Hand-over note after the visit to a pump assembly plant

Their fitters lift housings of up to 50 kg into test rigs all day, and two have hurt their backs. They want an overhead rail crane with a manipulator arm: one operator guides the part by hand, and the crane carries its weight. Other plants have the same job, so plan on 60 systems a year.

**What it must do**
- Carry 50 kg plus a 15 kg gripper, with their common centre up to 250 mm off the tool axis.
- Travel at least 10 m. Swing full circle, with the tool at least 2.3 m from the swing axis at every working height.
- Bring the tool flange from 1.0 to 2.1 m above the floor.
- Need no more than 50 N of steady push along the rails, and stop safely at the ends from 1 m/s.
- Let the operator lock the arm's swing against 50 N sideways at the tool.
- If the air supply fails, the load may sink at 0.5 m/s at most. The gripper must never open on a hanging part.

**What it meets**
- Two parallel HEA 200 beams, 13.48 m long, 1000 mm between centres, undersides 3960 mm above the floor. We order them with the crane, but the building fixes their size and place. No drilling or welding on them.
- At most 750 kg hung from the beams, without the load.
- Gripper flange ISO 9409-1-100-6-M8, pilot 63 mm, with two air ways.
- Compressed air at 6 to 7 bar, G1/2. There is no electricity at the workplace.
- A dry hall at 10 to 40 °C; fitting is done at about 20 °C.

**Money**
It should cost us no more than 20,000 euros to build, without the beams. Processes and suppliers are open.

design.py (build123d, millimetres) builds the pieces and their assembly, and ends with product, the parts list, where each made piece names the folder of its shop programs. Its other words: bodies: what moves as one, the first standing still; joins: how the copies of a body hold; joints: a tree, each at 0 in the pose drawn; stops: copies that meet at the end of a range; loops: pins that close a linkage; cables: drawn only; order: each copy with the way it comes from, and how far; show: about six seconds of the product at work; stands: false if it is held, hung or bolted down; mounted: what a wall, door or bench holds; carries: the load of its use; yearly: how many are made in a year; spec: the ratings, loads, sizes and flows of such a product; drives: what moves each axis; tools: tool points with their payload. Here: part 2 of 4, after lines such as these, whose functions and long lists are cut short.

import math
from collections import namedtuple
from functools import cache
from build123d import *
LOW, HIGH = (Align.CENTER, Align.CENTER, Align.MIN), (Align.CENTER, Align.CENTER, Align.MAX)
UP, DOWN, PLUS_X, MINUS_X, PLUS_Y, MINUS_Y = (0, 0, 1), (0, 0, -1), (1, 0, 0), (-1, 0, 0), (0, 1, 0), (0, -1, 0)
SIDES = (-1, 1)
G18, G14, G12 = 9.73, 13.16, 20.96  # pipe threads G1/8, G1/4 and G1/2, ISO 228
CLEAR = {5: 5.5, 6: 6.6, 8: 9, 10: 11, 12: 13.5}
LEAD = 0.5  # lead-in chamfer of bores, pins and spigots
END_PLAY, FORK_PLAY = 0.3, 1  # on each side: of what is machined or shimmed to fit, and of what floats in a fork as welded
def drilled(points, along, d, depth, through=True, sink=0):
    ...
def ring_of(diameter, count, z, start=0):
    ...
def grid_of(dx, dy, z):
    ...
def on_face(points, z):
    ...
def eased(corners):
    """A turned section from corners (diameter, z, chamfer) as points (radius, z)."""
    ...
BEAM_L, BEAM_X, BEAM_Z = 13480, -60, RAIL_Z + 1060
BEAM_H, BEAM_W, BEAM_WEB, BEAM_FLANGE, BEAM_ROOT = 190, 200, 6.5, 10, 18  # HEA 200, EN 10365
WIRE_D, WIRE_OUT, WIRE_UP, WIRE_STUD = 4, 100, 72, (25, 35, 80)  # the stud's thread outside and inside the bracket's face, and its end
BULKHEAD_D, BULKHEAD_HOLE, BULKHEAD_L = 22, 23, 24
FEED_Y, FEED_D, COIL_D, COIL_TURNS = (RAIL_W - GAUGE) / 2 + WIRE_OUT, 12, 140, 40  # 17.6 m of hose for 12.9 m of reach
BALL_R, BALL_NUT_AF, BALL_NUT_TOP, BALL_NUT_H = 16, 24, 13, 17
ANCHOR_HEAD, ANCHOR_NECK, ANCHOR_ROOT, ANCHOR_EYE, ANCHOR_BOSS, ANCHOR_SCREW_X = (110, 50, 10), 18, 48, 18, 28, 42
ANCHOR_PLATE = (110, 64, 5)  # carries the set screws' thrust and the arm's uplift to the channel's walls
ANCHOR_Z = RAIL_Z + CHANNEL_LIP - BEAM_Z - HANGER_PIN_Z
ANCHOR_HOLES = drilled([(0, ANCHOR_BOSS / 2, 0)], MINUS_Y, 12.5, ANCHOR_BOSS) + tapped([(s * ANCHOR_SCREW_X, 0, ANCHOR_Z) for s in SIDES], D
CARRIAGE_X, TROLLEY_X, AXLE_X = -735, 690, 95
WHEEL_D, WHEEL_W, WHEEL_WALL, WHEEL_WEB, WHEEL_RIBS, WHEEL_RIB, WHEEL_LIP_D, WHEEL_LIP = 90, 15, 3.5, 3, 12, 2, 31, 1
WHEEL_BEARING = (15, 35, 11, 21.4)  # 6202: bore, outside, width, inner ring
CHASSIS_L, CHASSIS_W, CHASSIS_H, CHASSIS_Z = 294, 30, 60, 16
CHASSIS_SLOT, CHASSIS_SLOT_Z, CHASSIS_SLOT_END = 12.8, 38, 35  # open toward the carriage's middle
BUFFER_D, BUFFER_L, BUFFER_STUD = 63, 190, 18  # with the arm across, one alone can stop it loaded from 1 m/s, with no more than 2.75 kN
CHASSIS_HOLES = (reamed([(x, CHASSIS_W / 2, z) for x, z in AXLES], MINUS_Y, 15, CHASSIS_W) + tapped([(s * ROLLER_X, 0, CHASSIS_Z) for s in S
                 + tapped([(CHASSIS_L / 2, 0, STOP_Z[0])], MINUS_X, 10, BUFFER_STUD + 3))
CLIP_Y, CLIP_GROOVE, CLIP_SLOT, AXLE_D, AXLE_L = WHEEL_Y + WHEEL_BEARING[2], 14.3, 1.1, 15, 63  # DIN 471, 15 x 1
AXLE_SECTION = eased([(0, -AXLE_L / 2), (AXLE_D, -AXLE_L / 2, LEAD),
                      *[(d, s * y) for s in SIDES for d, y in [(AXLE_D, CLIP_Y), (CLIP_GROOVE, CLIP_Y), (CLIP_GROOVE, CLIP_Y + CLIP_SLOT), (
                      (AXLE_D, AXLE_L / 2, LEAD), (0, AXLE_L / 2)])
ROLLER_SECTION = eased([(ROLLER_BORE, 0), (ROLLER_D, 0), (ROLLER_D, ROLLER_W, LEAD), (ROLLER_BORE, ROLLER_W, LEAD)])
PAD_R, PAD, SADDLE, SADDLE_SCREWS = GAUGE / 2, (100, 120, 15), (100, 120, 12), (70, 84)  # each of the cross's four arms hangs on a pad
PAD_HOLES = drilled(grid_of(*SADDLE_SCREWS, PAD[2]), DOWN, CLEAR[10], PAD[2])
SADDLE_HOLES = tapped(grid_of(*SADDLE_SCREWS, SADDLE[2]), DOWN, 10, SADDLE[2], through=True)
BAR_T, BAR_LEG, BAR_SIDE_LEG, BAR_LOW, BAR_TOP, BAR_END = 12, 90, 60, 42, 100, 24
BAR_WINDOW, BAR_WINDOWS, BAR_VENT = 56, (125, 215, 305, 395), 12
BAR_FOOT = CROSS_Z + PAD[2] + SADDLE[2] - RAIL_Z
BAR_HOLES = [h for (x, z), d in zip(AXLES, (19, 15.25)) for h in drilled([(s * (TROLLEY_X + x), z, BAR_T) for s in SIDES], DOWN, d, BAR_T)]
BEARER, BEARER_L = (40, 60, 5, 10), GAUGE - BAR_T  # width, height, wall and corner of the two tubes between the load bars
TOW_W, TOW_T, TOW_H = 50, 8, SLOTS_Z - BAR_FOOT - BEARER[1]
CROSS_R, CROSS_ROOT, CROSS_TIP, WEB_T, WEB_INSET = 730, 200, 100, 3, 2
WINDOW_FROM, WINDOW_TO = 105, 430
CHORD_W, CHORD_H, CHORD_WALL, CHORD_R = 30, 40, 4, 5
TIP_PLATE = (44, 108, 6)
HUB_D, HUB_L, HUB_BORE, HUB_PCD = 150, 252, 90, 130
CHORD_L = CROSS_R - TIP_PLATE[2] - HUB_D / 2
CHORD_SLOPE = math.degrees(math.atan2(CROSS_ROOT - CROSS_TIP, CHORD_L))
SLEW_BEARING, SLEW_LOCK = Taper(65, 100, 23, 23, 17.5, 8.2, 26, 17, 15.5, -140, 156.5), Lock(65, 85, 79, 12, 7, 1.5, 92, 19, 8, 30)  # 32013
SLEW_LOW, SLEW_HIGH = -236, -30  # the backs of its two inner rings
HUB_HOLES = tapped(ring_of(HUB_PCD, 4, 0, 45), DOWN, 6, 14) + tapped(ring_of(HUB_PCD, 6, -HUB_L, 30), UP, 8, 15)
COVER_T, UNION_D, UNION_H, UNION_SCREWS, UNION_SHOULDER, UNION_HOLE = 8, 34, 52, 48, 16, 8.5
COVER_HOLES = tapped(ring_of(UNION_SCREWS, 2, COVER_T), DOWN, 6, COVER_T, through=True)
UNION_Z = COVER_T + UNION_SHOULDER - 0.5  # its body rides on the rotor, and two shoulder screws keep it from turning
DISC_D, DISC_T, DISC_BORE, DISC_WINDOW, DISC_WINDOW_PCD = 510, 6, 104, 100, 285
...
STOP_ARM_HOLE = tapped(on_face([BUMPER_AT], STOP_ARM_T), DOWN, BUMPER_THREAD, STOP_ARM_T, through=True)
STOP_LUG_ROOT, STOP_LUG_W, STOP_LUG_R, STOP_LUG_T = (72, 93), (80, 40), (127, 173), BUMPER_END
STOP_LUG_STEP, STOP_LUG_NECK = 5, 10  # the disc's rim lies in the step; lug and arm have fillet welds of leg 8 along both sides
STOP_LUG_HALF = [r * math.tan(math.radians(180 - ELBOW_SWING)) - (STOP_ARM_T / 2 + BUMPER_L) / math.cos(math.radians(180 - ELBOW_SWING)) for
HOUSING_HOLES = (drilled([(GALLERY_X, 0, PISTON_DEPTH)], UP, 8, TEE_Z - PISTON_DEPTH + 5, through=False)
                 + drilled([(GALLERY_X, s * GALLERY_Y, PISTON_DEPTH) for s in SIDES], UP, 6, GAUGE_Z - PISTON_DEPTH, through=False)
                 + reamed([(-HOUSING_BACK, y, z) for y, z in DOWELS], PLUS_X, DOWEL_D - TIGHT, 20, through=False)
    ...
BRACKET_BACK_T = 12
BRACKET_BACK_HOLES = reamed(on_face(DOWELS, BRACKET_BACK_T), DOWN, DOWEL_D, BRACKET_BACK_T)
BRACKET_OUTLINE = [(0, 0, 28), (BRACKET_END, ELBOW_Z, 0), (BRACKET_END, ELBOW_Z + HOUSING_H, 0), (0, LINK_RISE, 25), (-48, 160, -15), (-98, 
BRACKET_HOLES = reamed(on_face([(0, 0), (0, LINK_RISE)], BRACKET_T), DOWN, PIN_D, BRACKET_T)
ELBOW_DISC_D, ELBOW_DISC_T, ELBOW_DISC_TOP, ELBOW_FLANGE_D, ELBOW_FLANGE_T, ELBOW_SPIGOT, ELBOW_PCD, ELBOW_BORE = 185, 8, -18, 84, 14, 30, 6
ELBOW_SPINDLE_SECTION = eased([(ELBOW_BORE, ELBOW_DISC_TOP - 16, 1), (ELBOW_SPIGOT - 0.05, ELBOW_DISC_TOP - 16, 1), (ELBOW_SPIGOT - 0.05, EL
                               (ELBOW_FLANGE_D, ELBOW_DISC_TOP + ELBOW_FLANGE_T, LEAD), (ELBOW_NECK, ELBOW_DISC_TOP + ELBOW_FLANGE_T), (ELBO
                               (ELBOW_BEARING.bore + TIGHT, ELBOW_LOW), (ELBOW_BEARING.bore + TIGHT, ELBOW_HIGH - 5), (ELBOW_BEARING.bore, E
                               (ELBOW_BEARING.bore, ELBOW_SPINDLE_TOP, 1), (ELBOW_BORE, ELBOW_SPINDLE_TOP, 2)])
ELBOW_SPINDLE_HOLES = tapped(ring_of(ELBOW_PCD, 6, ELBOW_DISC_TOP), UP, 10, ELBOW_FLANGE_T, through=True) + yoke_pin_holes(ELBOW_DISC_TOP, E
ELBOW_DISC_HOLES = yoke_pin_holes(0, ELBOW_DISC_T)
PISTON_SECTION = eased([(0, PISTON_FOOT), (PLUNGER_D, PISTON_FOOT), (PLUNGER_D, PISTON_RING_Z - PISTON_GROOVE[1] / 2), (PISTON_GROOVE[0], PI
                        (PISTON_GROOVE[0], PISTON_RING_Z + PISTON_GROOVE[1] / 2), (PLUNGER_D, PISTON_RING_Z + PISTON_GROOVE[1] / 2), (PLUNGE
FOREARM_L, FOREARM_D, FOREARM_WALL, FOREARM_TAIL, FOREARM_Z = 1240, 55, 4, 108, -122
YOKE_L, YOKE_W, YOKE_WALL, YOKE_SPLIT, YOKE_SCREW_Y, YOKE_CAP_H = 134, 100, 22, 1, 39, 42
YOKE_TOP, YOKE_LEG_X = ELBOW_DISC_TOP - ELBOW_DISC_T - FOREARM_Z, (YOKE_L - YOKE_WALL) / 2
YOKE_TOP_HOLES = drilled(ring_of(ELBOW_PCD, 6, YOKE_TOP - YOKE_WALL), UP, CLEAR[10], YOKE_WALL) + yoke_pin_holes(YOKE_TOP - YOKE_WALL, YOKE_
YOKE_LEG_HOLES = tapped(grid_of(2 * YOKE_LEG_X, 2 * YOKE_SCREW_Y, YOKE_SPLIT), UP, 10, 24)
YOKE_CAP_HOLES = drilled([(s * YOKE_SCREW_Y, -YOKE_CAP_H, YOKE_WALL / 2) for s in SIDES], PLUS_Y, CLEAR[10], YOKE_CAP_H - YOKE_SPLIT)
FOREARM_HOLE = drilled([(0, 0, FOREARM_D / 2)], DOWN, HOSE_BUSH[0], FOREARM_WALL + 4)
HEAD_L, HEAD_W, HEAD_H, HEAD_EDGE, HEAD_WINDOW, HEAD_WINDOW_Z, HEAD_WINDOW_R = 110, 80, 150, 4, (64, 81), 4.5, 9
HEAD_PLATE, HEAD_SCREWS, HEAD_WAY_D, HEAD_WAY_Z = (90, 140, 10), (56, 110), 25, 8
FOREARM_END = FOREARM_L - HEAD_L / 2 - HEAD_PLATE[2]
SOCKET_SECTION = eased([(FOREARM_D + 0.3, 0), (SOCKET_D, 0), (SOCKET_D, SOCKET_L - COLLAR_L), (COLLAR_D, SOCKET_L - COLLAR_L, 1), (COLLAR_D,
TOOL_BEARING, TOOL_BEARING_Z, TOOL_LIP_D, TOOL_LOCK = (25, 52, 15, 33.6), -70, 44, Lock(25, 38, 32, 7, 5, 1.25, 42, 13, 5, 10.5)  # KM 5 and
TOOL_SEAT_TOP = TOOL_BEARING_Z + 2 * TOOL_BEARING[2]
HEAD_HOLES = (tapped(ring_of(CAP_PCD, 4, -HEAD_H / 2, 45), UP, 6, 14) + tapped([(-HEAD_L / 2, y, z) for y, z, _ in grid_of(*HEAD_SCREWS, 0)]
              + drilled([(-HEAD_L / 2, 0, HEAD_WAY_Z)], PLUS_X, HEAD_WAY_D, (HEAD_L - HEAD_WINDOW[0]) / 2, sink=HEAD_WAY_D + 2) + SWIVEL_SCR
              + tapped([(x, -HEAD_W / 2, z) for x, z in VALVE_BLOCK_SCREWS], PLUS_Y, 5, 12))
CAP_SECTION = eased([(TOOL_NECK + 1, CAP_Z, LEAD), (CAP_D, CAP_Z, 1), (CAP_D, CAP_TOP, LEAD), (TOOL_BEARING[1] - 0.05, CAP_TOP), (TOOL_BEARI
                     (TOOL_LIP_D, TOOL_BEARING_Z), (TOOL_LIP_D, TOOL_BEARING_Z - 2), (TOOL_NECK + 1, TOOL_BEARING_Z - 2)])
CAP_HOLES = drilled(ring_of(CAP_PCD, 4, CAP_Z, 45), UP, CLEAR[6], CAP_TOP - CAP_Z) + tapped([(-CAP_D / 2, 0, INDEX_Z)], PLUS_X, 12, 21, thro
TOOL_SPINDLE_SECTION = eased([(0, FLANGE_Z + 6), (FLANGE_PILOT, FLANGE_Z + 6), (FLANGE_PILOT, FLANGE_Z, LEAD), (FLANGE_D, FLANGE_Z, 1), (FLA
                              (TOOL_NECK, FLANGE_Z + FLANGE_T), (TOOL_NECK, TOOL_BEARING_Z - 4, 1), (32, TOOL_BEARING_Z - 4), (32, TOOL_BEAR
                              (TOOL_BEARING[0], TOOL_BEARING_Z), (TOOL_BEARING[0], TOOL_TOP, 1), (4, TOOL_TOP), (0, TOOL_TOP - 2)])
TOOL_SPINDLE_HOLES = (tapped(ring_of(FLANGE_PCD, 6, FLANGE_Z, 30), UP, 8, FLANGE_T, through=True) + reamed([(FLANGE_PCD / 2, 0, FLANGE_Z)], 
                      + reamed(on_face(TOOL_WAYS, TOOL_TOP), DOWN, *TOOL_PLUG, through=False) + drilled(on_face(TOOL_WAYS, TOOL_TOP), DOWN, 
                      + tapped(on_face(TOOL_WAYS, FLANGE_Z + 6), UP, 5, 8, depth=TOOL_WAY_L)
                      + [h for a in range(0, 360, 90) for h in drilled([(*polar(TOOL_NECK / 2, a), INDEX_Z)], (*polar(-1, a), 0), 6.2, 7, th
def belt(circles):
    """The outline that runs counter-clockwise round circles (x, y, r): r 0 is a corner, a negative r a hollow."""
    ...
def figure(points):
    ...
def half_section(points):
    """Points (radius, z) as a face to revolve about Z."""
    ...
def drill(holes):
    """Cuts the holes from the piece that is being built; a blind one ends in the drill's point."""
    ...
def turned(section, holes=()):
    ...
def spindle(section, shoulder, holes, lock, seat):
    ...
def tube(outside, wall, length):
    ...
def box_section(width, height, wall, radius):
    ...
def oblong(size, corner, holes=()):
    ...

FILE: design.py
def make_ball_nut():
    with BuildPart() as nut:
        with BuildSketch(Plane.XY.offset(BALL_NUT_TOP)):
            RegularPolygon(BALL_NUT_AF / 2, 6, major_radius=False)
            Circle(8, mode=Mode.SUBTRACT)  # M16
        extrude(amount=-BALL_NUT_H)
        Sphere(BALL_R, mode=Mode.INTERSECT)
    return nut.part


@cache
def anchor_casting():
    with BuildPart() as anchor:
        with Locations((0, 0, ANCHOR_Z)):
            Box(*ANCHOR_HEAD, align=HIGH)
        extrude(Plane.XZ * belt([(0, 0, ANCHOR_EYE - 1), (-ANCHOR_ROOT / 2, ANCHOR_Z, 0), (ANCHOR_ROOT / 2, ANCHOR_Z, 0)]), amount=ANCHOR_NECK / 2, both=True)
        fillet(anchor.faces().filter_by(Plane.XY).sort_by(Axis.Z)[-1].inner_wires()[0].edges(), 2)
        Cylinder(ANCHOR_EYE, ANCHOR_BOSS, rotation=(90, 0, 0))
    return anchor.part


def make_rail_anchor():
    with BuildPart() as anchor:
        add(anchor_casting())
        drill(ANCHOR_HOLES)
    return anchor.part


def make_anchor_plate():
    return oblong(ANCHOR_PLATE, 3)


# ---------------------------------------------------------------- Trolleys and carriage
def chassis_slot():
    with BuildSketch(Plane.XY.offset(CHASSIS_SLOT_Z)) as floor:
        with Locations((CHASSIS_SLOT_END, 0)):
            SlotOverall(CHASSIS_L / 2 + CHASSIS_SLOT_END + CHASSIS_SLOT, CHASSIS_SLOT, align=(Align.MAX, Align.CENTER))
    return floor.sketch


def make_trolley_chassis():
    with BuildPart() as chassis:
        with Locations((0, 0, CHASSIS_Z)):
            Box(CHASSIS_L, CHASSIS_W, CHASSIS_H, align=LOW)
        extrude(chassis_slot(), amount=CHASSIS_H, mode=Mode.SUBTRACT)
        drill(CHASSIS_HOLES)
    return chassis.part


def wheel_moulding(stock=0.0):
    """Rim, hub and ribs on a middle web, moulded round the bearing with a lip on each of its faces; the parting lies in the web."""
    _, outside, width, _ = WHEEL_BEARING
    low, high, web, draft = -WHEEL_LIP, WHEEL_W - WHEEL_LIP, (WHEEL_W - WHEEL_WEB) / 2, 0.15
    rim, hub = WHEEL_D / 2 - WHEEL_WALL, outside / 2 + WHEEL_WALL
    tread = [(WHEEL_D + 2 * stock, low), *([(WHEEL_D + 2 * (stock + draft), (low + high) / 2)] if stock else []), (WHEEL_D + 2 * stock, high)]
    seat = [(WHEEL_LIP_D + 2 * draft, high), (WHEEL_LIP_D, width), (outside, width, 0.6), (outside, 0, 0.6), (WHEEL_LIP_D, 0), (WHEEL_LIP_D + draft, low)]
    with BuildPart() as wheel:
        revolve(half_section(eased(tread + seat)), Axis.Z)
        with BuildSketch(mode=Mode.PRIVATE) as pockets:
            Circle(rim)
            Circle(hub, mode=Mode.SUBTRACT)
            with PolarLocations((rim + hub) / 2, WHEEL_RIBS):
                Rectangle(rim, WHEEL_RIB, mode=Mode.SUBTRACT)
        for z, inward in ((low, web), (high, -web)):
            extrude(Plane.XY.offset(z) * pockets.sketch, amount=inward, taper=1, mode=Mode.SUBTRACT)
    return wheel.part


def make_wheel():
    return wheel_moulding()


def make_axle():
    return turned(AXLE_SECTION)


def make_guide_roller():
    return turned(ROLLER_SECTION)


def make_load_bar():
    """Joins the two trolleys of a rail; its middle leg reaches down through the slot to a saddle, and its side legs to the bearers"""
    inner, outer, toe = PAD_R - BAR_SIDE_LEG / 2, PAD_R + BAR_SIDE_LEG / 2, BAR_FOOT - 8
    half = [(BAR_LEG / 2, BAR_FOOT, 0), (BAR_LEG / 2 + 25, -25, -25), (inner - 25, -25, -25), (inner + 6, toe + 6, 6), (outer - 6, toe + 6, 6), (outer + 10, BAR_LOW - 10, -10),
            (TROLLEY_X + BAR_END - 10, BAR_LOW + 10, 10), (TROLLEY_X, BAR_TOP - BAR_END, BAR_END)]
    with BuildPart() as bar:
        with BuildSketch():
            add(belt(half + [(-x, z, r) for x, z, r in reversed(half)]))
            with Locations(*[(s * x, BAR_TOP / 2) for s in SIDES for x in BAR_WINDOWS]):
                Circle(BAR_WINDOW / 2, mode=Mode.SUBTRACT)
            with Locations(*[(s * PAD_R, BAR_FOOT + BEARER[1] / 2) for s in SIDES]):
                Circle(BAR_VENT / 2, mode=Mode.SUBTRACT)
        extrude(amount=BAR_T)
        drill(BAR_HOLES)
    return bar.part


def make_bearer():
    with BuildPart() as bearer:
        extrude(box_section(*BEARER), amount=BEARER_L / 2, both=True)
    return bearer.part


def make_tow_arm():
    """Stands on a bearer and pulls the coiled hose along"""
    with BuildPart() as arm:
        with BuildSketch():
            add(belt([(TOW_W / 2, -TOW_H, 0), (0, 0, TOW_W / 2), (-TOW_W / 2, -TOW_H, 0)]))
            Circle(BULKHEAD_HOLE / 2, mode=Mode.SUBTRACT)
        extrude(amount=TOW_T)
    return arm.part


def make_saddle():
    return oblong(SADDLE, 8, SADDLE_HOLES)


def make_hanging_pad():
    return oblong(PAD, 8, PAD_HOLES)


def make_hub():
    return turned(hub_section(), HUB_HOLES)


def make_cross_web():
    root, tip, slope = math.sqrt((HUB_D / 2) ** 2 - (CHORD_W / 2) ** 2), CROSS_R - TIP_PLATE[2], math.tan(math.radians(CHORD_SLOPE))
    under = lambda x: -CROSS_ROOT + (x - HUB_D / 2) * slope
    window = [(WINDOW_FROM + 15, -CHORD_H - 15, 15), (WINDOW_FROM + 15, under(WINDOW_FROM + 15) + CHORD_H + 16, 15),
              (WINDOW_TO - 22, under(WINDOW_TO - 22) + CHORD_H + 23, 22), (WINDOW_TO - 22, -CHORD_H - 22, 22)]
    with BuildPart() as web:
        with BuildSketch():
            Polygon((root, under(root) + WEB_INSET), (tip, under(tip) + WEB_INSET), (tip, -WEB_INSET), (root, -WEB_INSET), align=None)
            with Locations((PAD_R, 0)):  # a tab rises to the pad, which is welded to both webs
                Rectangle(PAD[0], 2 * WEB_INSET, align=(Align.CENTER, Align.MAX))
            add(belt(window), mode=Mode.SUBTRACT)
        extrude(amount=WEB_T)
    return web.part


def make_top_chord():
    with BuildPart() as chord:
        extrude(Plane.YZ * box_section(CHORD_W, CHORD_H, CHORD_WALL, CHORD_R), amount=CHORD_L)
    return chord.part


LOWER_CHORD_L = CHORD_L / math.cos(math.radians(CHORD_SLOPE))


def make_lower_chord():
    with BuildPart() as chord:
        extrude(Plane.YZ.offset(-CHORD_H) * box_section(CHORD_W, CHORD_H, CHORD_WALL, CHORD_R), amount=LOWER_CHORD_L + 2 * CHORD_H)
        upright = Vector(1, 0, -math.tan(math.radians(CHORD_SLOPE)))
        split(bisect_by=Plane((0, 0, 0), z_dir=upright), keep=Keep.TOP)
        split(bisect_by=Plane((LOWER_CHORD_L, 0, 0), z_dir=upright), keep=Keep.BOTTOM)
    return chord.part


def make_tip_plate():
    return oblong(TIP_PLATE, 3)


def make_hub_cover():
    with BuildPart() as cover:
        with BuildSketch():
            Circle(HUB_D / 2 + 1)
            Circle(NOSE_D / 2 + 1, mode=Mode.SUBTRACT)
            with PolarLocations(HUB_PCD / 2, 4, 45):
                Circle(CLEAR[6] / 2, mode=Mode.SUBTRACT)
        extrude(amount=COVER_T)
        drill(COVER_HOLES)
    return cover.part


def make_slew_disc():
    with BuildPart() as disc:
        with BuildSketch():
            Circle(DISC_D / 2)
            Circle(DISC_BORE / 2, mode=Mode.SUBTRACT)
            with PolarLocations(DISC_WINDOW_PCD / 2, 6):
                Circle(DISC_WINDOW / 2, mode=Mode.SUBTRACT)
            with PolarLocations(HUB_PCD / 2, 6, 30):
                Circle(DISC_HOLE / 2, mode=Mode.SUBTRACT)
        extrude(amount=DISC_T)
    return disc.part


# ---------------------------------------------------------------- Column
def make_slew_spindle():
    return spindle(SLEW_SPINDLE_SECTION, SLEW_LOW, SLEW_SPINDLE_HOLES, SLEW_LOCK, SLEW_HIGH)


def make_column_top():
    x, y, tongue = TOP_L / 2 - TOP_R, TOP_W / 2 - TOP_R, CALIPER_W / 2 + 2
    half = [(x, -y, TOP_R), (x, y, TOP_R), (tongue + 30, TOP_W / 2 + 30, -30), (tongue - 10, CALIPER_Y + CALIPER_OUT - 10, 10)]
    with BuildPart() as top:
        with BuildSketch():
            add(belt(half + [(-x, y, r) for x, y, r in reversed(half)]))
            Circle(NECK_SPIGOT / 2 + 0.15, mode=Mode.SUBTRACT)
            with Locations((0, CALIPER_Y)):
                Circle(BRAKE_BORE / 2 + 1, mode=Mode.SUBTRACT)
        extrude(amount=TOP_T)
        drill(TOP_HOLES)
    return top.part


def make_column_cheek():
    with BuildPart() as cheek:
        extrude(belt(CHEEK_OUTLINE), amount=CHEEK_T)
        drill(CHEEK_HOLES)
    return cheek.part


def make_column_web():
    return oblong(COLUMN_WEB, 2)


def side_plate(holes):
    with BuildPart() as plate:
        with BuildSketch():
            add(belt(SIDE_OUTLINE))
            add(belt(SIDE_WINDOW), mode=Mode.SUBTRACT)
        extrude(amount=SIDE_T)
        drill(holes)
    return plate.part


def make_near_side_plate():
    return side_plate(NEAR_SIDE_HOLES)


def make_far_side_plate():
    return side_plate(FAR_SIDE_HOLES)


def make_caliper():
    with BuildPart() as caliper:
        with BuildSketch(Plane.YZ):
            with Locations((-CALIPER_IN, 0)):
                Rectangle(CALIPER_IN + CALIPER_OUT, CALIPER_H, align=Align.MIN)
            with Locations((CALIPER_THROAT - CALIPER_W / 2, CALIPER_JAW - CALIPER_SLOT / 2)):
                SlotCenterToCenter(CALIPER_W, CALIPER_SLOT, mode=Mode.SUBTRACT)
        extrude(amount=CALIPER_W / 2, both=True)
        drill(drilled([(0, 0, 0)], UP, BRAKE_BORE, CALIPER_JAW - CALIPER_SLOT, sink=BRAKE_BORE + 2 * LEAD) + CALIPER_HOLES)
    return caliper.part


def make_brake_plunger():
    return turned(PLUNGER_SECTION)


def tray(width, height, depth, holes):
    """A sheet with four edges folded up, to the outside sizes; the inside radius is one thickness."""
    bend = 2 * BOX_T
    with BuildSketch(Plane.XZ) as edge:
        with BuildLine():
            RadiusArc((0, 0), (bend, bend), -bend)
            Polyline((bend, bend), (bend, depth), (BOX_T, depth), (BOX_T, bend))
            RadiusArc((BOX_T, bend), (0, BOX_T), BOX_T)
            Line((0, BOX_T), (0, 0))
        make_face()
    with BuildPart() as sheet:
        with BuildSketch():
            Rectangle(width - 2 * bend, height - 2 * bend)
            for at, d in holes:
                with Locations(at):
                    Circle(d / 2, mode=Mode.SUBTRACT)
        extrude(amount=BOX_T)
        for turn, (reach, length) in zip(range(0, 360, 90), [(width, height), (height, width)] * 2):
            extrude(Rot(0, 0, turn) * Pos(reach / 2 - bend, 0, 0) * edge.sketch, amount=length / 2 - bend, both=True)
    return sheet.part

def make_valve_box():
    with BuildPart() as box:
        add(tray(BOX_W, BOX_H, BOX_D, BOX_HOLES))
        drill(drilled([(-BOX_W / 2, y, PORT_Z) for y in BOX_GLANDS], PLUS_X, BOX_GLAND_D, BOX_T))
    return box.part


def make_box_lid():
    return tray(LID_W, LID_H, LID_RIM, LID_HOLES)


def make_cylinder_foot():
    with BuildPart() as foot:
        with BuildSketch():
            RectangleRounded(CYLINDER_E, CYLINDER_FOOT_W, 8)
            Circle(CYLINDER_SPIGOT / 2 + 0.15, mode=Mode.SUBTRACT)
            with GridLocations(CYLINDER_TG, CYLINDER_TG, 2, 2):
                Circle(CLEAR[12] / 2, mode=Mode.SUBTRACT)
        extrude(amount=CYLINDER_FOOT_T)
    return foot.part


def make_cylinder_lug():
    reach = CYLINDER_REAR - CYLINDER_FOOT_T
    with BuildPart() as lug:
        extrude(belt([(0, 0, LUG_R), (LUG_W / 2, reach, 0), (-LUG_W / 2, reach, 0)]), amount=LUG_T)
        drill(LUG_HOLE)
    return lug.part


def pin(size):
    d, length, _ = size
    with BuildPart() as piece:
        Cylinder(d / 2, length)
        chamfer(piece.edges().filter_by(GeomType.CIRCLE), 2 * LEAD)
        drill(pin_holes(size))
    return piece.part


def make_column_pin():
    return pin(COLUMN_PIN)


def make_tip_pin():
    return pin(TIP_PIN)


def make_tail_pin():
    return pin(TAIL_PIVOT_PIN)


def make_cylinder_pin():
    return pin(CYLINDER_PIN)


def make_column_spacer():
    return tube(*COLUMN_SPACER)


def make_tip_spacer():
    return tube(*TIP_SPACER)


def make_tail_spacer():
    return tube(*TAIL_SPACER)


def make_damper_post():
    return tube(*DAMPER_POST)


# ---------------------------------------------------------------- Boom
def make_boom_tube():
    with BuildPart() as boom:
        extrude(Plane.YZ * box_section(BOOM_W, BOOM_H, BOOM_WALL, BOOM_R), amount=BOOM_TO - BOOM_FROM)
    return boom.part


def make_diaphragm():
    inside, (wide, foot, top) = 2 * (BOOM_WALL + DIAPHRAGM_GAP), ROD_WAY
    with BuildPart() as plate:
        with BuildSketch():
            with Locations((0, BOOM_Z)):
                RectangleRounded(BOOM_W - inside, BOOM_H - inside, BOOM_R - BOOM_WALL)
            with Locations((0, (foot + top) / 2)):
                SlotOverall(top - foot, wide, rotation=90, mode=Mode.SUBTRACT)
        extrude(amount=DIAPHRAGM_T)
        drill(DIAPHRAGM_HOLE)
    return plate.part


def make_tail_plate():
    with BuildPart() as plate:
        with BuildSketch():
            add(belt(TAIL_OUTLINE))
            Circle(BOSS_D / 2 + 0.15, mode=Mode.SUBTRACT)
        extrude(amount=TAIL_T)
        drill(TAIL_HOLES + TAIL_PIN_HOLE)
    return plate.part


def make_tip_cheek():
    with BuildPart() as cheek:
        with BuildSketch():
            add(belt(TIP_OUTLINE))
            Circle(BOSS_D / 2 + 0.15, mode=Mode.SUBTRACT)
        extrude(amount=TIP_T)
    return cheek.part


def make_root_boss():
    return turned(boss_section(ROOT_BOSS_L))


def make_tip_boss():
    return turned(boss_section(TIP_BOSS_L))


def make_root_sleeve():
    return tube(*ROOT_SLEEVE)


def make_tip_sleeve():
    return tube(*TIP_SLEEVE)


def make_damper_lug():
    x, z = DAMPER_PIVOT
    with BuildPart() as lug:
        extrude(belt([(*DAMPER_POSTS[0], 15), (x + 6, z - 14, 20), (*DAMPER_POSTS[1], 15), (x - 6, z + 14, 20)]), amount=DAMPER_LUG_T)
        drill(DAMPER_LUG_HOLES)
    return lug.part


def make_levelling_rod():
    with BuildPart() as rod:
        with BuildSketch(Plane.YZ.offset(LEVEL_GAP)):
            Circle(LEVEL_D / 2)
            Circle(LEVEL_D / 2 - LEVEL_WALL, mode=Mode.SUBTRACT)
        extrude(amount=LEVEL_L)
        drill(LEVEL_HOLES)
    return rod.part


# ---------------------------------------------------------------- Elbow
def make_bracket_side():
    with BuildPart() as side:
        extrude(belt(BRACKET_OUTLINE), amount=BRACKET_T)
        drill(BRACKET_HOLES)
    return side.part


def make_bracket_back():
    with BuildPart() as back:
        with BuildSketch():
            RectangleRounded(2 * BRACKET_Y, HOUSING_H, 2, align=(Align.CENTER, Align.MIN))
            Rectangle(TONGUE_W, TONGUE_H, align=(Align.CENTER, Align.MAX))
            with Locations(*BRACKET_SCREWS):
                Circle(CLEAR[10] / 2, mode=Mode.SUBTRACT)
            with Locations((0, HOSE_WAY_Z), (0, TEE_Z)):
                Circle(HOSE_WAY_D / 2 + 2, mode=Mode.SUBTRACT)
        extrude(amount=BRACKET_BACK_T)
        drill(BRACKET_BACK_HOLES)
    return back.part


def make_stop_arm():
    """Stands on the bracket's back, passes between the tip boss and the disc, and holds the buffers."""
    back, (x, z) = -HOUSING_BACK - BRACKET_BACK_T, BUMPER_AT
    outline = [(back, -TONGUE_H, 0), (back, STOP_ARM_TOP, 0), (back - STOP_ARM_W, STOP_ARM_TOP, 0), (BOOM_L - ELBOW_X, -ELBOW_Z, -BOSS_D / 2 - STOP_ARM_GAP), (x, z, BUMPER_D / 2),
               (-ELBOW_DISC_D / 2, ELBOW_DISC_TOP, -STOP_ARM_GAP)]
    with BuildPart() as arm:
        extrude(belt(outline), amount=STOP_ARM_T)
        drill(STOP_ARM_HOLE)
    return arm.part


HOUSING_OUTLINE = [(-HOUSING_BACK, -HOUSING_W / 2), (HOUSING_FRONT - HOUSING_BEVEL, -HOUSING_W / 2), (HOUSING_FRONT, HOUSING_BEVEL - HOUSING_W / 2),
                   (HOUSING_FRONT, HOUSING_W / 2 - HOUSING_BEVEL), (HOUSING_FRONT - HOUSING_BEVEL, HOUSING_W / 2), (-HOUSING_BACK, HOUSING_W / 2)]
HOUSING_SEATS = (ELBOW_LOW + ELBOW_BEARING.width, HOUSING_H - ELBOW_HIGH + ELBOW_BEARING.width)  # depths from below and from above


def make_elbow_housing():
    seat = HOUSING_SEAT
    with BuildPart() as housing:
        extrude(figure(HOUSING_OUTLINE), amount=HOUSING_H)
        Cylinder(HOUSING_BORE / 2, HOUSING_H, align=LOW, mode=Mode.SUBTRACT)
        drill(drilled([(0, 0, 0)], UP, seat, HOUSING_SEATS[0], sink=seat + 2) + drilled([(0, 0, HOUSING_H)], DOWN, seat, HOUSING_SEATS[1], sink=seat + 2))
        drill(drilled(on_face(PISTONS, 0), UP, BRAKE_BORE, PISTON_DEPTH, sink=BRAKE_BORE + 2))
        drill(HOUSING_HOLES)
    return housing.part


def make_elbow_spindle():
    return spindle(ELBOW_SPINDLE_SECTION, ELBOW_LOW, ELBOW_SPINDLE_HOLES, ELBOW_LOCK, ELBOW_HIGH)


def make_elbow_disc():
    with BuildPart() as disc:
        with BuildSketch():
            Circle(ELBOW_DISC_D / 2)
            Circle(ELBOW_SPIGOT / 2 + 0.15, mode=Mode.SUBTRACT)
            with PolarLocations(ELBOW_PCD / 2, 6):
                Circle(CLEAR[10] / 2, mode=Mode.SUBTRACT)
        extrude(amount=ELBOW_DISC_T)
        drill(ELBOW_DISC_HOLES)
    return disc.part


def make_stop_lug():
    """Its flanks meet the buffers squarely at the ends of the swing."""
    side = [(r, width / 2) for r, width in zip(STOP_LUG_ROOT, STOP_LUG_W)] + list(zip(STOP_LUG_R, STOP_LUG_HALF))
    with BuildPart() as lug:
        with BuildSketch() as flat:
            Polygon(*[(r, -half) for r, half in side], *reversed(side), align=None)
            _, rim, neck, _ = flat.vertices().group_by(Axis.X)
            fillet(rim + neck, STOP_LUG_NECK)
            root, *_, nose = flat.vertices().group_by(Axis.X)
            fillet(root + nose, 2)
        extrude(amount=STOP_LUG_T)
        with Locations((STOP_LUG_ROOT[1], 0, STOP_LUG_T)):
            Box(STOP_LUG_ROOT[1], max(STOP_LUG_W), STOP_LUG_STEP, align=(Align.MAX, Align.CENTER, Align.MAX), mode=Mode.SUBTRACT)
    return lug.part


def make_brake_piston():
    return turned(PISTON_SECTION)


# ---------------------------------------------------------------- Forearm and tool swivel
def make_yoke():
    with BuildPart() as yoke:
        with BuildSketch(Plane.YZ):
            with Locations((0, YOKE_SPLIT)):
                Rectangle(YOKE_W, YOKE_TOP - YOKE_SPLIT, align=(Align.CENTER, Align.MIN))
            Circle(FOREARM_D / 2, mode=Mode.SUBTRACT)
        extrude(amount=YOKE_L / 2, both=True)
        Box(YOKE_L - 2 * YOKE_WALL, YOKE_W, YOKE_TOP - YOKE_WALL, align=LOW, mode=Mode.SUBTRACT)
        drill(drilled([(0, 0, YOKE_TOP)], DOWN, ELBOW_SPIGOT, YOKE_WALL, sink=ELBOW_SPIGOT + 2 * LEAD) + YOKE_TOP_HOLES + YOKE_LEG_HOLES)
    return yoke.part


YOKE_CAP_OUTLINE = [(YOKE_W / 2, -YOKE_SPLIT), (-YOKE_W / 2, -YOKE_SPLIT), (-YOKE_W / 2, -YOKE_CAP_H), (YOKE_W / 2, -YOKE_CAP_H)]


def make_yoke_cap():
    with BuildPart() as cap:
        with BuildSketch():
            Polygon(*YOKE_CAP_OUTLINE, align=None)
            Circle(FOREARM_D / 2, mode=Mode.SUBTRACT)
        extrude(amount=YOKE_WALL)
        drill(YOKE_CAP_HOLES)
    return cap.part


def make_forearm_tube():
    with BuildPart() as forearm:
        with BuildSketch(Plane.YZ.offset(-FOREARM_TAIL)):
            Circle(FOREARM_D / 2)
            Circle(FOREARM_D / 2 - FOREARM_WALL, mode=Mode.SUBTRACT)
        extrude(amount=FOREARM_TAIL + FOREARM_END)
        drill(FOREARM_HOLE)
    return forearm.part


def make_tube_socket():
    return turned(SOCKET_SECTION)


def make_head_plate():
    with BuildPart() as plate:
        with BuildSketch():
            RectangleRounded(*HEAD_PLATE[:2], 10)
            Circle(FOREARM_D / 2 - FOREARM_WALL, mode=Mode.SUBTRACT)
            with GridLocations(*HEAD_SCREWS, 2, 2):
                Circle(CLEAR[8] / 2, mode=Mode.SUBTRACT)
        extrude(amount=HEAD_PLATE[2])
    return plate.part


def make_tool_head():
    with BuildPart() as head:
        Box(HEAD_L, HEAD_W, HEAD_H)
        chamfer(head.edges().filter_by(Axis.Y).group_by(Axis.X)[-1], HEAD_EDGE)
        with BuildSketch(Plane.XZ):
            with Locations((0, HEAD_WINDOW_Z)):
                RectangleRounded(*HEAD_WINDOW, HEAD_WINDOW_R)
        extrude(amount=HEAD_W / 2, both=True, mode=Mode.SUBTRACT)
        bottom = [(0, 0, -HEAD_H / 2)]
        drill(drilled(bottom, UP, TOOL_BEARING[1], TOOL_SEAT_TOP + HEAD_H / 2, sink=TOOL_BEARING[1] + 2 * LEAD))
        drill(drilled(bottom, UP, TOOL_LIP_D, HEAD_H / 2) + HEAD_HOLES)
    return head.part


def make_bearing_cap():
    return turned(CAP_SECTION, CAP_HOLES)


def make_tool_spindle():
    return spindle(TOOL_SPINDLE_SECTION, TOOL_BEARING_Z, TOOL_SPINDLE_HOLES, TOOL_LOCK, TOOL_SEAT_TOP)


# ---------------------------------------------------------------- Bought parts, to their catalogue sizes
HEX_AF = {8: 13, 12: 18, BULKHEAD_D: 27, 24: 36, 27: 41}
KEY_AF = {5: 4, 6: 5, 8: 6, 10: 8, 12: 10}
SHOULDER = {8: (6, 11, 4.4, 2.5, 13, 5.5), 10: (8, 13, 6.2, 2.8, 16, 7), 16: (12, 18, 9.6, 4, 24, 10)}  # ISO 7379: thread, neck and head, each across and long


def hexagon(across, z=0):
    with BuildSketch(Plane.XY.offset(z)) as flat:
        RegularPolygon(across / 2, 6, major_radius=False)
    return flat.sketch


def make_beam():
    with BuildPart() as beam:
        with BuildSketch(Plane.YZ):
            Rectangle(BEAM_W, BEAM_H, align=(Align.CENTER, Align.MIN))
            with Locations(*[(s * (BEAM_W + BEAM_WEB) / 2, BEAM_H / 2) for s in SIDES]):
                RectangleRounded(BEAM_W, BEAM_H - 2 * BEAM_FLANGE, BEAM_ROOT, mode=Mode.SUBTRACT)
        extrude(amount=BEAM_L / 2, both=True)
    return beam.part


@cache
def socket_screw(head, d, length, key, top):
    with BuildPart() as screw:
        revolve(half_section([(0, -length), (d / 2 - 0.6, -length), (d / 2, 0.6 - length), *head, (0, top)]), Axis.Z)
        extrude(hexagon(key, top), amount=-0.5 * d, mode=Mode.SUBTRACT)
    return screw.part


def cap_screw(d, length):
    r = {5: 8.5, 6: 10, 8: 13, 10: 16, 12: 18}[d] / 2
    return socket_screw(((d / 2, 0), (r, 0), (r, 0.9 * d), (r - 0.1 * d, d)), d, length, KEY_AF[d], d)


def button_screw(d, length):
    r, high = 0.875 * d, 0.55 * d
    return socket_screw(((d / 2, 0), (r, 0), (r, 0.15 * high), (0.85 * r, 0.5 * high), (0.45 * r, high)), d, length, 0.6 * d, high)


def sunk_screw(d, length):
    return socket_screw(((d / 2, -0.62 * d), (1.12 * d, 0)), d, length, 0.6 * d, 0)


def set_screw(d, length):
    return socket_screw(((d / 2, 0),), d, length, d / 2, 0)


def shoulder_screw(d, shoulder):
    """The shoulder's end lies on z = 0."""
    size, length, neck, relief, head, high = SHOULDER[d]
    return socket_screw(((size / 2, -relief), (neck / 2, -relief), (neck / 2, 0), (d / 2, 0), (d / 2, shoulder), (head / 2, shoulder), (head / 2, shoulder + high)), size, length, d / 2, shoulder + high)


@cache
def hex_bolt(d, length):
    with BuildPart() as bolt:
        extrude(hexagon(HEX_AF[d]), amount=0.625 * d)
        Cylinder(d / 2, length, align=HIGH)
    return bolt.part


@cache
def hex_nut(d, height):
    with BuildPart() as nut:
        extrude(hexagon(HEX_AF[d]), amount=height)
        Cylinder(d / 2, height, align=LOW, mode=Mode.SUBTRACT)
    return nut.part


def lock_nut(d, height, collar):
    """ISO 7040, with its nylon insert."""
    with BuildPart() as nut:
        add(hex_nut(d, height))
        revolve(half_section([(d / 2, height), (0.47 * HEX_AF[d], height), (0.47 * HEX_AF[d], height + collar / 2), (0.4 * HEX_AF[d], height + collar), (d / 2, height + collar)]), Axis.Z)
    return nut.part


def washer(bore, outside, thickness):
    return tube(outside, (outside - bore) / 2, thickness)


def stud(d, length, chamfered):
    return turned(eased([(0, 0), (d, 0, chamfered), (d, length, chamfered), (0, length)]))


def slotted_nut(lock):
    """A shaft nut, DIN 981; its narrow face lies on z = 0."""
    with BuildPart() as nut:
        revolve(half_section([(lock.d / 2, 0), (lock.face / 2, 0), (lock.outside / 2, 2), (lock.outside / 2, lock.height), (lock.d / 2, lock.height)]), Axis.Z)
        with PolarLocations(lock.outside / 2, 4):
            Box(5, lock.slot, 3 * lock.height, mode=Mode.SUBTRACT)
    return nut.part


def tab_washer(lock):
    """DIN 5406: its inner tab lies in the shaft's keyway, and one outer tab is bent up into a slot of the nut."""
    r, t, rise, floor = lock.face / 2, lock.thick, math.tan(math.radians(25)), lock.outside / 2 - 2.4
    spare = [(lock.tabs / 2, (lock.tabs / 2 - r) * rise), (lock.tabs / 2, (lock.tabs / 2 - r) * rise + t)]
    bent = [(floor + t, (floor + t - r) * rise), (floor + t, lock.slot), (floor, lock.slot), (floor, (floor - r) * rise + t)]
    with BuildPart() as ring:
        with BuildSketch():
            Circle(r)
            Circle(lock.d / 2 + 0.1, mode=Mode.SUBTRACT)
            with Locations((lock.inner, 0)):
                Rectangle(r - lock.inner - 1, lock.key, align=(Align.MIN, Align.CENTER))
        extrude(amount=t)
        for k in range(lock.count):
            tab = figure([(x, 0, z) for x, z in [(r - 0.5, 0), (r, 0), *(spare if k else bent), (r, t), (r - 0.5, t)]])
            extrude(Rot(0, 0, 360 * k / lock.count) * tab, amount=(lock.slot - 1) / 2, both=True)
    return ring.part


def spring_pin(d, length, wall, taper, slot):
    """ISO 8752, as fitted."""
    with BuildPart() as pin:
        with Locations((0, 0, -length / 2)):
            Cylinder(d / 2, length)
            chamfer(pin.edges().filter_by(GeomType.CIRCLE), taper, 0.5 * wall)
            Cylinder(d / 2 - wall, length, mode=Mode.SUBTRACT)
        with Locations((0, -d / 2, -length / 2)):
            Box(slot, d, length, mode=Mode.SUBTRACT)
    return pin.part


def make_square_nut():
    with BuildPart() as nut:
        Box(20, 20, 5, align=HIGH)
        Cylinder(4, 5, align=HIGH, mode=Mode.SUBTRACT)
    return nut.part


def make_wire_stud():
    outside, inside, end = WIRE_STUD
    return turned(eased([(0, outside), (8, outside, 0.6), (8, -inside), (6.4, -inside), (6.4, -end), (WIRE_D, -end), (WIRE_D, -inside - 5), (0, -inside - 5)]))


def make_end_buffer():
    return turned(eased([(0, -BUFFER_STUD), (10, -BUFFER_STUD, 0.6), (10, 0), (BUFFER_D, 0), (BUFFER_D, BUFFER_L, 5), (0, BUFFER_L)]))


def make_elbow_buffer():
    end, screw = BUMPER_END / 2, BUMPER_THREAD / 2
    with BuildPart() as buffer:
        with BuildSketch(Plane.XZ):
            with BuildLine():
                Polyline((end, BUMPER_L), (0, BUMPER_L), (0, -BUMPER_STUD), (screw, -BUMPER_STUD), (screw, 0), (end, 0))
                ThreePointArc((end, 0), (BUMPER_D / 2, BUMPER_L / 2), (end, BUMPER_L))
            make_face()
        revolve(axis=Axis.Z)
    return buffer.part


def make_circlip():
    inner, lug, back, hole, wide, gap = CLIP_GROOVE / 2, 3.6, 2.2, 1.7, 3.4, 3.3
    aside = (gap + wide) / 2
    with BuildPart() as clip:
        with BuildSketch() as flat:
            with Locations((0, 0.2 * back)):
                Circle(inner + 0.8 * back)
            with Locations((-aside, -0.6 * inner), (aside, -0.6 * inner)):
                Rectangle(wide, inner + lug, align=(Align.CENTER, Align.MAX))
            Circle(inner + lug, mode=Mode.INTERSECT)
            Circle(inner, mode=Mode.SUBTRACT)
            Rectangle(gap, inner + 2 * lug, align=(Align.CENTER, Align.MAX), mode=Mode.SUBTRACT)
            fillet(flat.vertices(), 0.15 * back)
            with Locations(*[(s * aside, -math.sqrt((inner + lug - hole) ** 2 - aside ** 2)) for s in SIDES]):
                Circle(hole / 2, mode=Mode.SUBTRACT)  # for the pliers
        extrude(amount=1)
    return clip.part


def ball_inner(size, corner=0.6):
    bore, _, width, ring = size
    return turned(eased([(bore, 0, corner), (ring, 0), (ring, width), (bore, width, corner)]))


def ball_outer(size):
    _, outside, width, ring = size
    return turned(eased([(ring + 0.2, 0), (outside, 0, 0.6), (outside, width, 0.6), (ring + 0.2, width)]))


def taper_cup(b):
    slope = math.tan(math.radians(b.angle))
    return turned(eased([(0.08 - 2 * b.apex * slope, 0), (b.outside, 0, 1), (b.outside, b.cup), (0.08 + 2 * (b.cup - b.apex) * slope, b.cup)]))


def taper_cone(b):
    """The inner ring with its rollers; its back lies at z = width."""
    half = math.radians(b.angle - b.lean)
    slope, long, low, high = math.tan(math.radians(b.lean) - half), 0.68 * b.cone, b.width - 0.87 * b.cone, b.width - 0.19 * b.cone
    r_low, r_high = [(z - b.apex) * slope + 0.3 for z in (low, high)]
    with BuildPart() as cone:
        revolve(half_section([(b.bore / 2, b.width - b.cone), (r_low + 0.12 * b.roller, b.width - b.cone), (r_low + 0.12 * b.roller, low), (r_low, low), (r_high, high),
                              (r_high + 0.35 * b.roller, high), (r_high + 0.35 * b.roller, b.width), (b.bore / 2 + 1, b.width), (b.bore / 2, b.width - 1)]), Axis.Z)
        with Locations(*[Rot(0, 0, 360 * k / b.rollers) * Pos(0, 0, b.apex) * Rot(0, b.lean, 0) * Pos(0, 0, b.reach) for k in range(b.rollers)]):
            Cone((b.reach - long / 2) * math.tan(half), (b.reach + long / 2) * math.tan(half), long)
    return cone.part


def make_needle_bearing():
    bore, outside, width = NEEDLE
    with BuildPart() as bearing:
        revolve(half_section(eased([(bore + 1, 0), (outside, 0, 0.8), (outside, width, 0.8), (bore + 1, width), (bore + 1, width - 1), (outside - 2.2, width - 1), (outside - 2.2, 1), (bore + 1, 1)])), Axis.Z)
        with Locations((0, 0, width / 2)):
            with PolarLocations(bore / 2 + 1.27, 26):
                Cylinder(1.25, width - 4)
    return bearing.part


def lip_seal(shaft, outside, width):
    r, room = shaft / 2, (outside - shaft) / 2
    case = [(0.93, 0), (1, 0.1), (1, 0.9), (0.93, 1), (0.76, 1), (0.72, 0.28)]
    lip = [(0.3, 0.28), (0.3, 0.95), (0.23, 0.95), (0, 0.72), (0.2, 0.28), (0.22, 0)]
    return turned([(r + a * room, b * width) for a, b in case] + [(r + a * width, b * width) for a, b in lip])


def flanged_bush(bore, outside, length, flange):
    wall = (outside - bore) / 2
    return turned([(bore / 2, wall - length), (outside / 2, wall - length), (outside / 2, 0), (flange / 2, 0), (flange / 2, wall), (bore / 2, wall)])


def grommet(hole, bore, lip=2, barb=0.7, nose=4):
    """Push-fit grommet: the sheet lies under z = 0, and the tapered nose snaps in behind it."""
    with BuildPart() as ring:
        with BuildSketch(Plane.XZ) as section:
            Polygon((bore / 2, lip), (bore / 2, -BOX_T - nose), (hole / 2 - barb, -BOX_T - nose), (hole / 2 + barb, -BOX_T), (hole / 2, -BOX_T), (hole / 2, 0), (hole / 2 + 2.5, 0),
                    (hole / 2 + 2.5, lip), align=None)
            fillet(section.vertices().group_by(Axis.Y)[-1], 0.4 * lip)
        revolve(axis=Axis.Z)
    return ring.part


def make_brake_lining():
    with BuildPart() as lining:
        Cylinder(LINING_D / 2, LINING_T, align=LOW)
    return lining.part


def make_piston_ring():
    with BuildPart() as ring:
        Torus(13.75, 1.25)
    return ring.part


def make_box_standoff():
    with BuildPart() as standoff:
        extrude(hexagon(10), amount=BOX_D - BOX_T)
        Cylinder(3, 9, align=HIGH)
        drill(drilled([(0, 0, BOX_D - BOX_T)], DOWN, 6, 14))
    return standoff.part


def rod_end_ball(bore, ball, width):
    with BuildPart() as piece:
        Sphere(ball / 2)
        Box(ball, width, ball, mode=Mode.INTERSECT)
        Cylinder(bore / 2, width, rotation=(90, 0, 0), mode=Mode.SUBTRACT)
    return piece.part


def make_rod_end():
    with BuildPart() as body:
        Cylinder(32, 22, rotation=(90, 0, 0))
        revolve(half_section([(0, -26), (14, -26), (13.5, -34), (12, -37), (12, 2 - ROD_END_H), (10.5, -ROD_END_H), (0, -ROD_END_H)]), Axis.Z)
        Sphere(21.43, mode=Mode.SUBTRACT)
    return body.part


def make_rod_eye():
    with BuildPart() as body:
        Cylinder(35, 25, rotation=(90, 0, 0))
        revolve(half_section([(0, -30), (12, -30), (20, -48), (20, -95), (0, -95)]), Axis.Z)
        extrude(hexagon(HEX_AF[27], -110), amount=15)
        drill(drilled([(0, 0, -110)], UP, CYLINDER_KK, 51))
        Sphere(25.43, mode=Mode.SUBTRACT)
    return body.part


def push_in(at, along, hose, boss=9):
    """A push-in port on the fitting that is being built."""
    with Locations(Plane(at, z_dir=along).location):
        Cylinder(hose / 2 + 3.5, boss, align=LOW)
        with Locations((0, 0, boss)):
            Cylinder(hose / 2 + 0.1, 16, align=HIGH, mode=Mode.SUBTRACT)


def pipe_stud(size, length, across, height, bore):
    """A male pipe thread under a hexagon, on the fitting that is being built."""
    extrude(hexagon(across), amount=height)
    Cylinder(size / 2, length, align=HIGH)
    Cylinder(bore / 2, 2 * max(length, height), mode=Mode.SUBTRACT)


def bulkhead(high, boss):
    """Seats on z = 0, with a push-in port in its threaded barrel; its outer end has another, or a pipe thread."""
    with BuildPart() as body:
        pipe_stud(BULKHEAD_D, BULKHEAD_L, HEX_AF[BULKHEAD_D], high, 9)
        drill(drilled([(0, 0, -BULKHEAD_L)], UP, FEED_D + 0.2, 16))
        if boss:
            push_in((0, 0, high), UP, FEED_D, boss)
        else:
            drill(drilled([(0, 0, high)], DOWN, G12, 14))
    return body.part


INLET_H, TOW_UNION = 18, (6, 16)

FEED_ELBOW_Z, FEED_ELBOW_REACH, FITTING_L = 19, 30, 48


def make_air_inlet():
    return bulkhead(INLET_H, 0)


def make_tow_union():
    return bulkhead(*TOW_UNION)


def make_feed_elbow():
    with BuildPart() as elbow:
        Cylinder(10.5, FEED_ELBOW_Z + 10, align=LOW)
        extrude(hexagon(24), amount=7)
        Cylinder(G12 / 2, 9, align=HIGH)
        push_in((0, 0, FEED_ELBOW_Z), MINUS_X, FEED_D, FEED_ELBOW_REACH)
        drill(drilled([(0, 0, -9)], UP, 10, FEED_ELBOW_Z + 14.5) + drilled([(-FEED_ELBOW_REACH, 0, FEED_ELBOW_Z)], PLUS_X, 9, FEED_ELBOW_REACH))
    return elbow.part


def make_spindle_fitting():
    """A non-return valve, drawn without its poppet."""
    with BuildPart() as fitting:
        push_in((0, 0, 0), UP, 10, FITTING_L)
        pipe_stud(G12, 9, 24, 30, 8)
        drill(drilled([(0, 0, 0)], UP, 8, FITTING_L))
    return fitting.part


def make_cylinder_barrel():
    caps = (CYLINDER_REAR, CYLINDER_FRONT - CYLINDER_CAP)
    with BuildPart() as barrel:
        with BuildSketch(*[Plane.XY.offset(z) for z in caps]):
            RectangleRounded(CYLINDER_E, CYLINDER_E, 14)
        extrude(amount=CYLINDER_CAP)
        with BuildSketch(Plane.XY.offset(CYLINDER_REAR + CYLINDER_CAP)):
            RectangleRounded(CYLINDER_E - 6, CYLINDER_E - 6, 18)
            Circle(BORE / 2, mode=Mode.SUBTRACT)
            with PolarLocations(CYLINDER_E / 2 - 3, 4):
                with GridLocations(0, 70, 1, 2):
                    Rectangle(8, 6, mode=Mode.SUBTRACT)  # sensor slots
        extrude(amount=CYLINDER_L - 2 * CYLINDER_CAP)
        with Locations((0, 0, CYLINDER_REAR)):
            Cylinder(CYLINDER_SPIGOT / 2, 6, align=HIGH)
        with Locations((0, 0, CYLINDER_FRONT)):
            Cylinder(CYLINDER_SPIGOT / 2, 46, align=LOW)
            Cylinder(CYLINDER_ROD / 2 + 0.1, 2 * CYLINDER_CAP, mode=Mode.SUBTRACT)
        drill(drilled(grid_of(CYLINDER_TG, CYLINDER_TG, CYLINDER_REAR), UP, 12, 20) + drilled(grid_of(CYLINDER_TG, CYLINDER_TG, CYLINDER_FRONT), DOWN, 12, 20))
        drill(drilled([(CYLINDER_E / 2, 0, z + CYLINDER_CAP / 2) for z in caps], MINUS_X, G12, 14))
        for z, inward in zip(caps, (UP, DOWN)):  # the air ways from the ports to the bore
            drill(drilled([(CYLINDER_E / 2, 0, z + CYLINDER_CAP / 2)], MINUS_X, 12, 36))
            drill(drilled([(40, 0, z + CYLINDER_CAP / 2)], inward, 10, CYLINDER_CAP / 2))
    return barrel.part


def make_piston_rod():
    """Drawn fully in."""
    piston, shoulder = CYLINDER_REAR + CYLINDER_CAP, CYLINDER_FRONT + CYLINDER_WH
    face = CYLINDER_FRONT - CYLINDER_CAP - STROKE
    return turned(eased([(0, piston), (BORE - 0.2, piston), (BORE - 0.2, face), (CYLINDER_ROD, face), (CYLINDER_ROD, shoulder), (CYLINDER_KK, shoulder),
                         (CYLINDER_KK, shoulder + CYLINDER_AM, 1.5), (0, shoulder + CYLINDER_AM)]))


BOOSTER_PORTS, BOOSTER_W, BOOSTER_VENT = ((0, 32, 10), (0, 62, 6)), 64, (55, 0, 100)  # x, z and hose; its exhaust
LOAD_PORT, LOAD_VALVE_L, LOAD_SUPPLY_Z = (33, 0, 45), 40, 28  # the booster's port on the cylinder's side of the blocking valve


def make_booster():
    with BuildPart() as booster:
        with BuildSketch(Plane.XY.offset(8)):
            RectangleRounded(66, BOOSTER_W, 8)
        extrude(amount=70)
        with BuildSketch(Plane.XY.offset(78)):  # the blocking valve
            with Locations((32, 0)):
                RectangleRounded(46, 44, 5)
        extrude(amount=44)
        pipe_stud(G12, 12, 27, 8, 12)
        for x, z, hose in BOOSTER_PORTS:
            push_in((x, -BOOSTER_W / 2, z), MINUS_Y, hose)
        drill(drilled([BOOSTER_VENT], MINUS_X, G12, 14) + drilled([LOAD_PORT], MINUS_X, G18, 9))
    return booster.part


def make_load_valve():
    with BuildPart() as valve:
        with Locations((0, 0, 6)):
            Cylinder(12, LOAD_VALVE_L - 6, align=LOW)
        pipe_stud(G18, 6, 17, 6, 3)
        push_in((0, -9, LOAD_SUPPLY_Z), MINUS_Y, 4, boss=12)
        push_in((0, 0, LOAD_VALVE_L), UP, 4)
    return valve.part


def make_exhaust_silencer():
    return turned(eased([(0, -12), (G12, -12), (G12, 0), (38, 0, 5), (38, 82, 5), (22, 82), (22, 104, 2), (0, 104)]))


def make_breather():
    with BuildPart() as breather:
        pipe_stud(G12, 12, 24, 8, 12)
        with Locations((0, 0, 8)):
            Cylinder(12, 34, align=LOW)
        with Locations((0, 0, 29)):
            Cylinder(11, 75, rotation=(0, 90, 0), align=LOW)
    return breather.part


def make_damper_body():
    """Along z from its trunnion; the bleed screw and its knob are at the lower end."""
    with BuildPart() as body:
        bore = DAMPER_ROD + 0.2
        revolve(half_section(eased([(0, -185), (bore, -185), (bore, 125), (DAMPER_D, 125, 2), (DAMPER_D, -195, 3), (16, -195), (16, -222), (24, -222, 2), (24, -238, 2), (0, -238)])), Axis.Z)
        with Locations(Rot(90, 0, 0)):
            Cylinder(DAMPER_D / 2 + 4, DAMPER_POST_L - 2 * (1 + END_PLAY))
            Cylinder(DAMPER_BUSH[0] / 2 - 0.02, DAMPER_POST_L + 14)
        Cylinder(bore / 2, 2 * DAMPER_D, mode=Mode.SUBTRACT)
    return body.part


def make_damper_rod():
    with BuildPart() as rod:
        Cylinder(DAMPER_ROD / 2, 383, align=HIGH)
        Cylinder(DAMPER_EYE_PIN, 15.8, rotation=(90, 0, 0))
        Cylinder(DAMPER_EYE_PIN / 2 + 0.03, 16, rotation=(90, 0, 0), mode=Mode.SUBTRACT)
    return rod.part


BRAKE_CYLINDER_L, BRAKE_CYLINDER_E, BRAKE_PORT_Z = 70, 65.5, 8


def make_brake_cylinder():
    with BuildPart() as body:
        with BuildSketch():
            RectangleRounded(BRAKE_CYLINDER_E, BRAKE_CYLINDER_E, 6)
            with GridLocations(CALIPER_SCREWS, CALIPER_SCREWS, 2, 2):
                Circle(3.4, mode=Mode.SUBTRACT)
            with PolarLocations(BRAKE_CYLINDER_E / 2, 3, angular_range=270):
                Rectangle(7, 6, mode=Mode.SUBTRACT)  # sensor slots
        extrude(amount=BRAKE_CYLINDER_L)
        drill(drilled([(0, 0, BRAKE_CYLINDER_L)], DOWN, 16.2, 53) + drilled([(0, -BRAKE_CYLINDER_E / 2, BRAKE_PORT_Z)], PLUS_Y, G18, 7.5))
    return body.part


def make_brake_rod():
    top = BRAKE_CYLINDER_L + TOP_T + PLUNGER_FOOT
    return turned([(0, 17), (8, 17), (8, top), (5, top), (5, top - 16), (0, top - 16)])


def make_brake_fitting():
    with BuildPart() as fitting:
        pipe_stud(G18, 6, 13, 5, 3)
        push_in((0, 0, 5), UP, 4, boss=14)
    return fitting.part


def make_intensifier():
    """Its nose passes through the bracket's back; the hexagon and the air port are on its far end."""
    nose, reach = INTENSIFIER_NOSE
    with BuildPart() as body:
        revolve(half_section(eased([(0, -10), (G14, -10), (G14, 0), (nose, 0), (nose, reach), (INTENSIFIER_D, reach, 2), (INTENSIFIER_D, INTENSIFIER_L - 10, 2), (0, INTENSIFIER_L - 10)])), Axis.Z)
        extrude(hexagon(27, INTENSIFIER_L), amount=-10)
        drill(drilled([(0, 0, INTENSIFIER_L)], DOWN, G18, 9) + drilled([(0, 0, -10)], UP, 5, 10 + reach))
    return body.part


def make_brake_tee():
    with BuildPart() as tee:
        with Locations((0, 0, 5)):
            Cylinder(5.5, 22, align=LOW)
        pipe_stud(G18, 6, 13, 5, 3)
        for way in (PLUS_X, MINUS_X):
            push_in((0, 0, 21), way, 4, boss=17)
    return tee.part


def make_gauge_case():
    with BuildPart() as case:
        pipe_stud(G18, 9, 14, 10, 2)
        revolve(half_section(eased([(0, 10), (52, 10, 2), (52, 34, 1), (30, 34), (30, 31), (0, 31)])), Axis.Z)
    return case.part


def make_gauge_dial():
    return turned([(0, 31), (15, 31), (15, 33), (0, 33)])


def make_union_body():
    with BuildPart() as body:
        revolve(half_section(eased([(16.2, -5), (64, -5), (64, 0), (UNION_D, 0), (UNION_D, UNION_H, 2), (G12, UNION_H), (G12, UNION_H - 14), (10, UNION_H - 14), (10, 30), (16.2, 30)])), Axis.Z)  # inlet G1/2
        drill(drilled(ring_of(UNION_SCREWS, 2, 0), DOWN, UNION_HOLE, 5))
    return body.part


def make_union_rotor():
    with BuildPart() as rotor:
        Cylinder(8, UNION_Z + 30 - NOSE_TOP, align=LOW)
        pipe_stud(G12, 12, 27, 8, 8)
        Cylinder(4, 100, mode=Mode.SUBTRACT)
    return rotor.part


SERVICE_IN, SERVICE_OUT, DRAINS = -132, -490, [(x, SERVICE_Y, -143) for x in SERVICE_X[1:]]


def make_service_unit():
    """Shut-off valve, filter regulator and two fine filters on one air way along x; z = 0 is that way, y = 0 the wall."""
    with BuildPart() as unit:
        with Locations(((SERVICE_IN + SERVICE_OUT) / 2, SERVICE_Y, 0)):
            Cylinder(12, SERVICE_IN - SERVICE_OUT + 24, rotation=(0, 90, 0))
        with BuildSketch(Plane.XY.offset(-25)):
            with Locations(*[(x, SERVICE_Y) for x in SERVICE_X]):
                RectangleRounded(68, 66, 12)
        extrude(amount=54)
        with Locations((SERVICE_X[0], SERVICE_Y, -42)):
            Cylinder(30, 80, align=LOW)
            Cylinder(8, 100, align=LOW)  # the knob's stem
        with Locations((SERVICE_X[1], SERVICE_Y, 0)):
            Cylinder(27, 122, align=LOW)  # bonnet
        with Locations(*[(x, SERVICE_Y, -25) for x in SERVICE_X[1:]]):
            Cylinder(28, 118, align=HIGH)  # bowls
        fillet(unit.edges().group_by(Axis.Z)[0], 10)
        for x, z in SERVICE_SCREWS:  # wall brackets
            with Locations((x, 0, -20)):
                Box(20, 4, z - SERVICE_Z + 30, align=(Align.CENTER, Align.MIN, Align.MIN))
                Box(8, SERVICE_Y + 20, 40, align=(Align.CENTER, Align.MIN, Align.MIN))
        drill(drilled([(x, 0, z - SERVICE_Z) for x, z in SERVICE_SCREWS], PLUS_Y, CLEAR[6], 4) + drilled(DRAINS, UP, G18, 10))
        for x in (SERVICE_IN, SERVICE_OUT):
            push_in((x, SERVICE_Y, 0), MINUS_Y, 10, boss=26)
    return unit.part


def make_service_knob():
    return turned(eased([(0, 20), (16, 20), (16, 0), (64, 0, 2), (64, 40, 8), (0, 40)]))


def make_service_drain():
    return turned(eased([(0, -8), (G18, -8), (G18, 0), (28, 0), (28, 14), (22, 14), (22, 52, 4), (0, 52)]))


def valve_block(size, screws, ports):
    """Stands on the box's back; its ports lie at the height of the hoses."""
    with BuildPart() as valve:
        Box(*size, align=LOW)
        for x, y, along, hose in ports:
            push_in((x, y, PORT_Z - BOX_T), along, hose)
        drill(drilled(on_face(screws, 0), UP, CLEAR[5], size[2]))
    return valve.part


VALVE_H = 41


def make_regulator():
    with BuildPart() as regulator:
        add(valve_block((50, 50, VALVE_H), [(s * REGULATOR_SCREW,) * 2 for s in SIDES], [(-25, 0, MINUS_X, 6), (25, 0, PLUS_X, 6)]))
        revolve(half_section(eased([(0, VALVE_H), (34, VALVE_H), (34, 92), (40, 92), (40, 122, 2), (32, 122), (32, 120), (0, 120)])), Axis.Z)  # bonnet, and the knob with its gauge
    return regulator.part


def make_selector_valve():
    return valve_block((30, 50, VALVE_H), [(s * 8, s * 14) for s in SIDES], [(-15, 0, MINUS_X, 6), (15, 0, PLUS_X, 6), (0, -25, MINUS_Y, 6), *[(s * 7, 25, PLUS_Y, 4) for s in SIDES]])


def make_manifold():
    return valve_block((100, 50, VALVE_H), [(s * 38, 0) for s in SIDES], [*[(-50, s * 13, MINUS_X, 10) for s in SIDES], *[(s * 20, -25, MINUS_Y, 6) for s in SIDES], (20, 25, PLUS_Y, 6), (-20, 25, PLUS_Y, 4)])
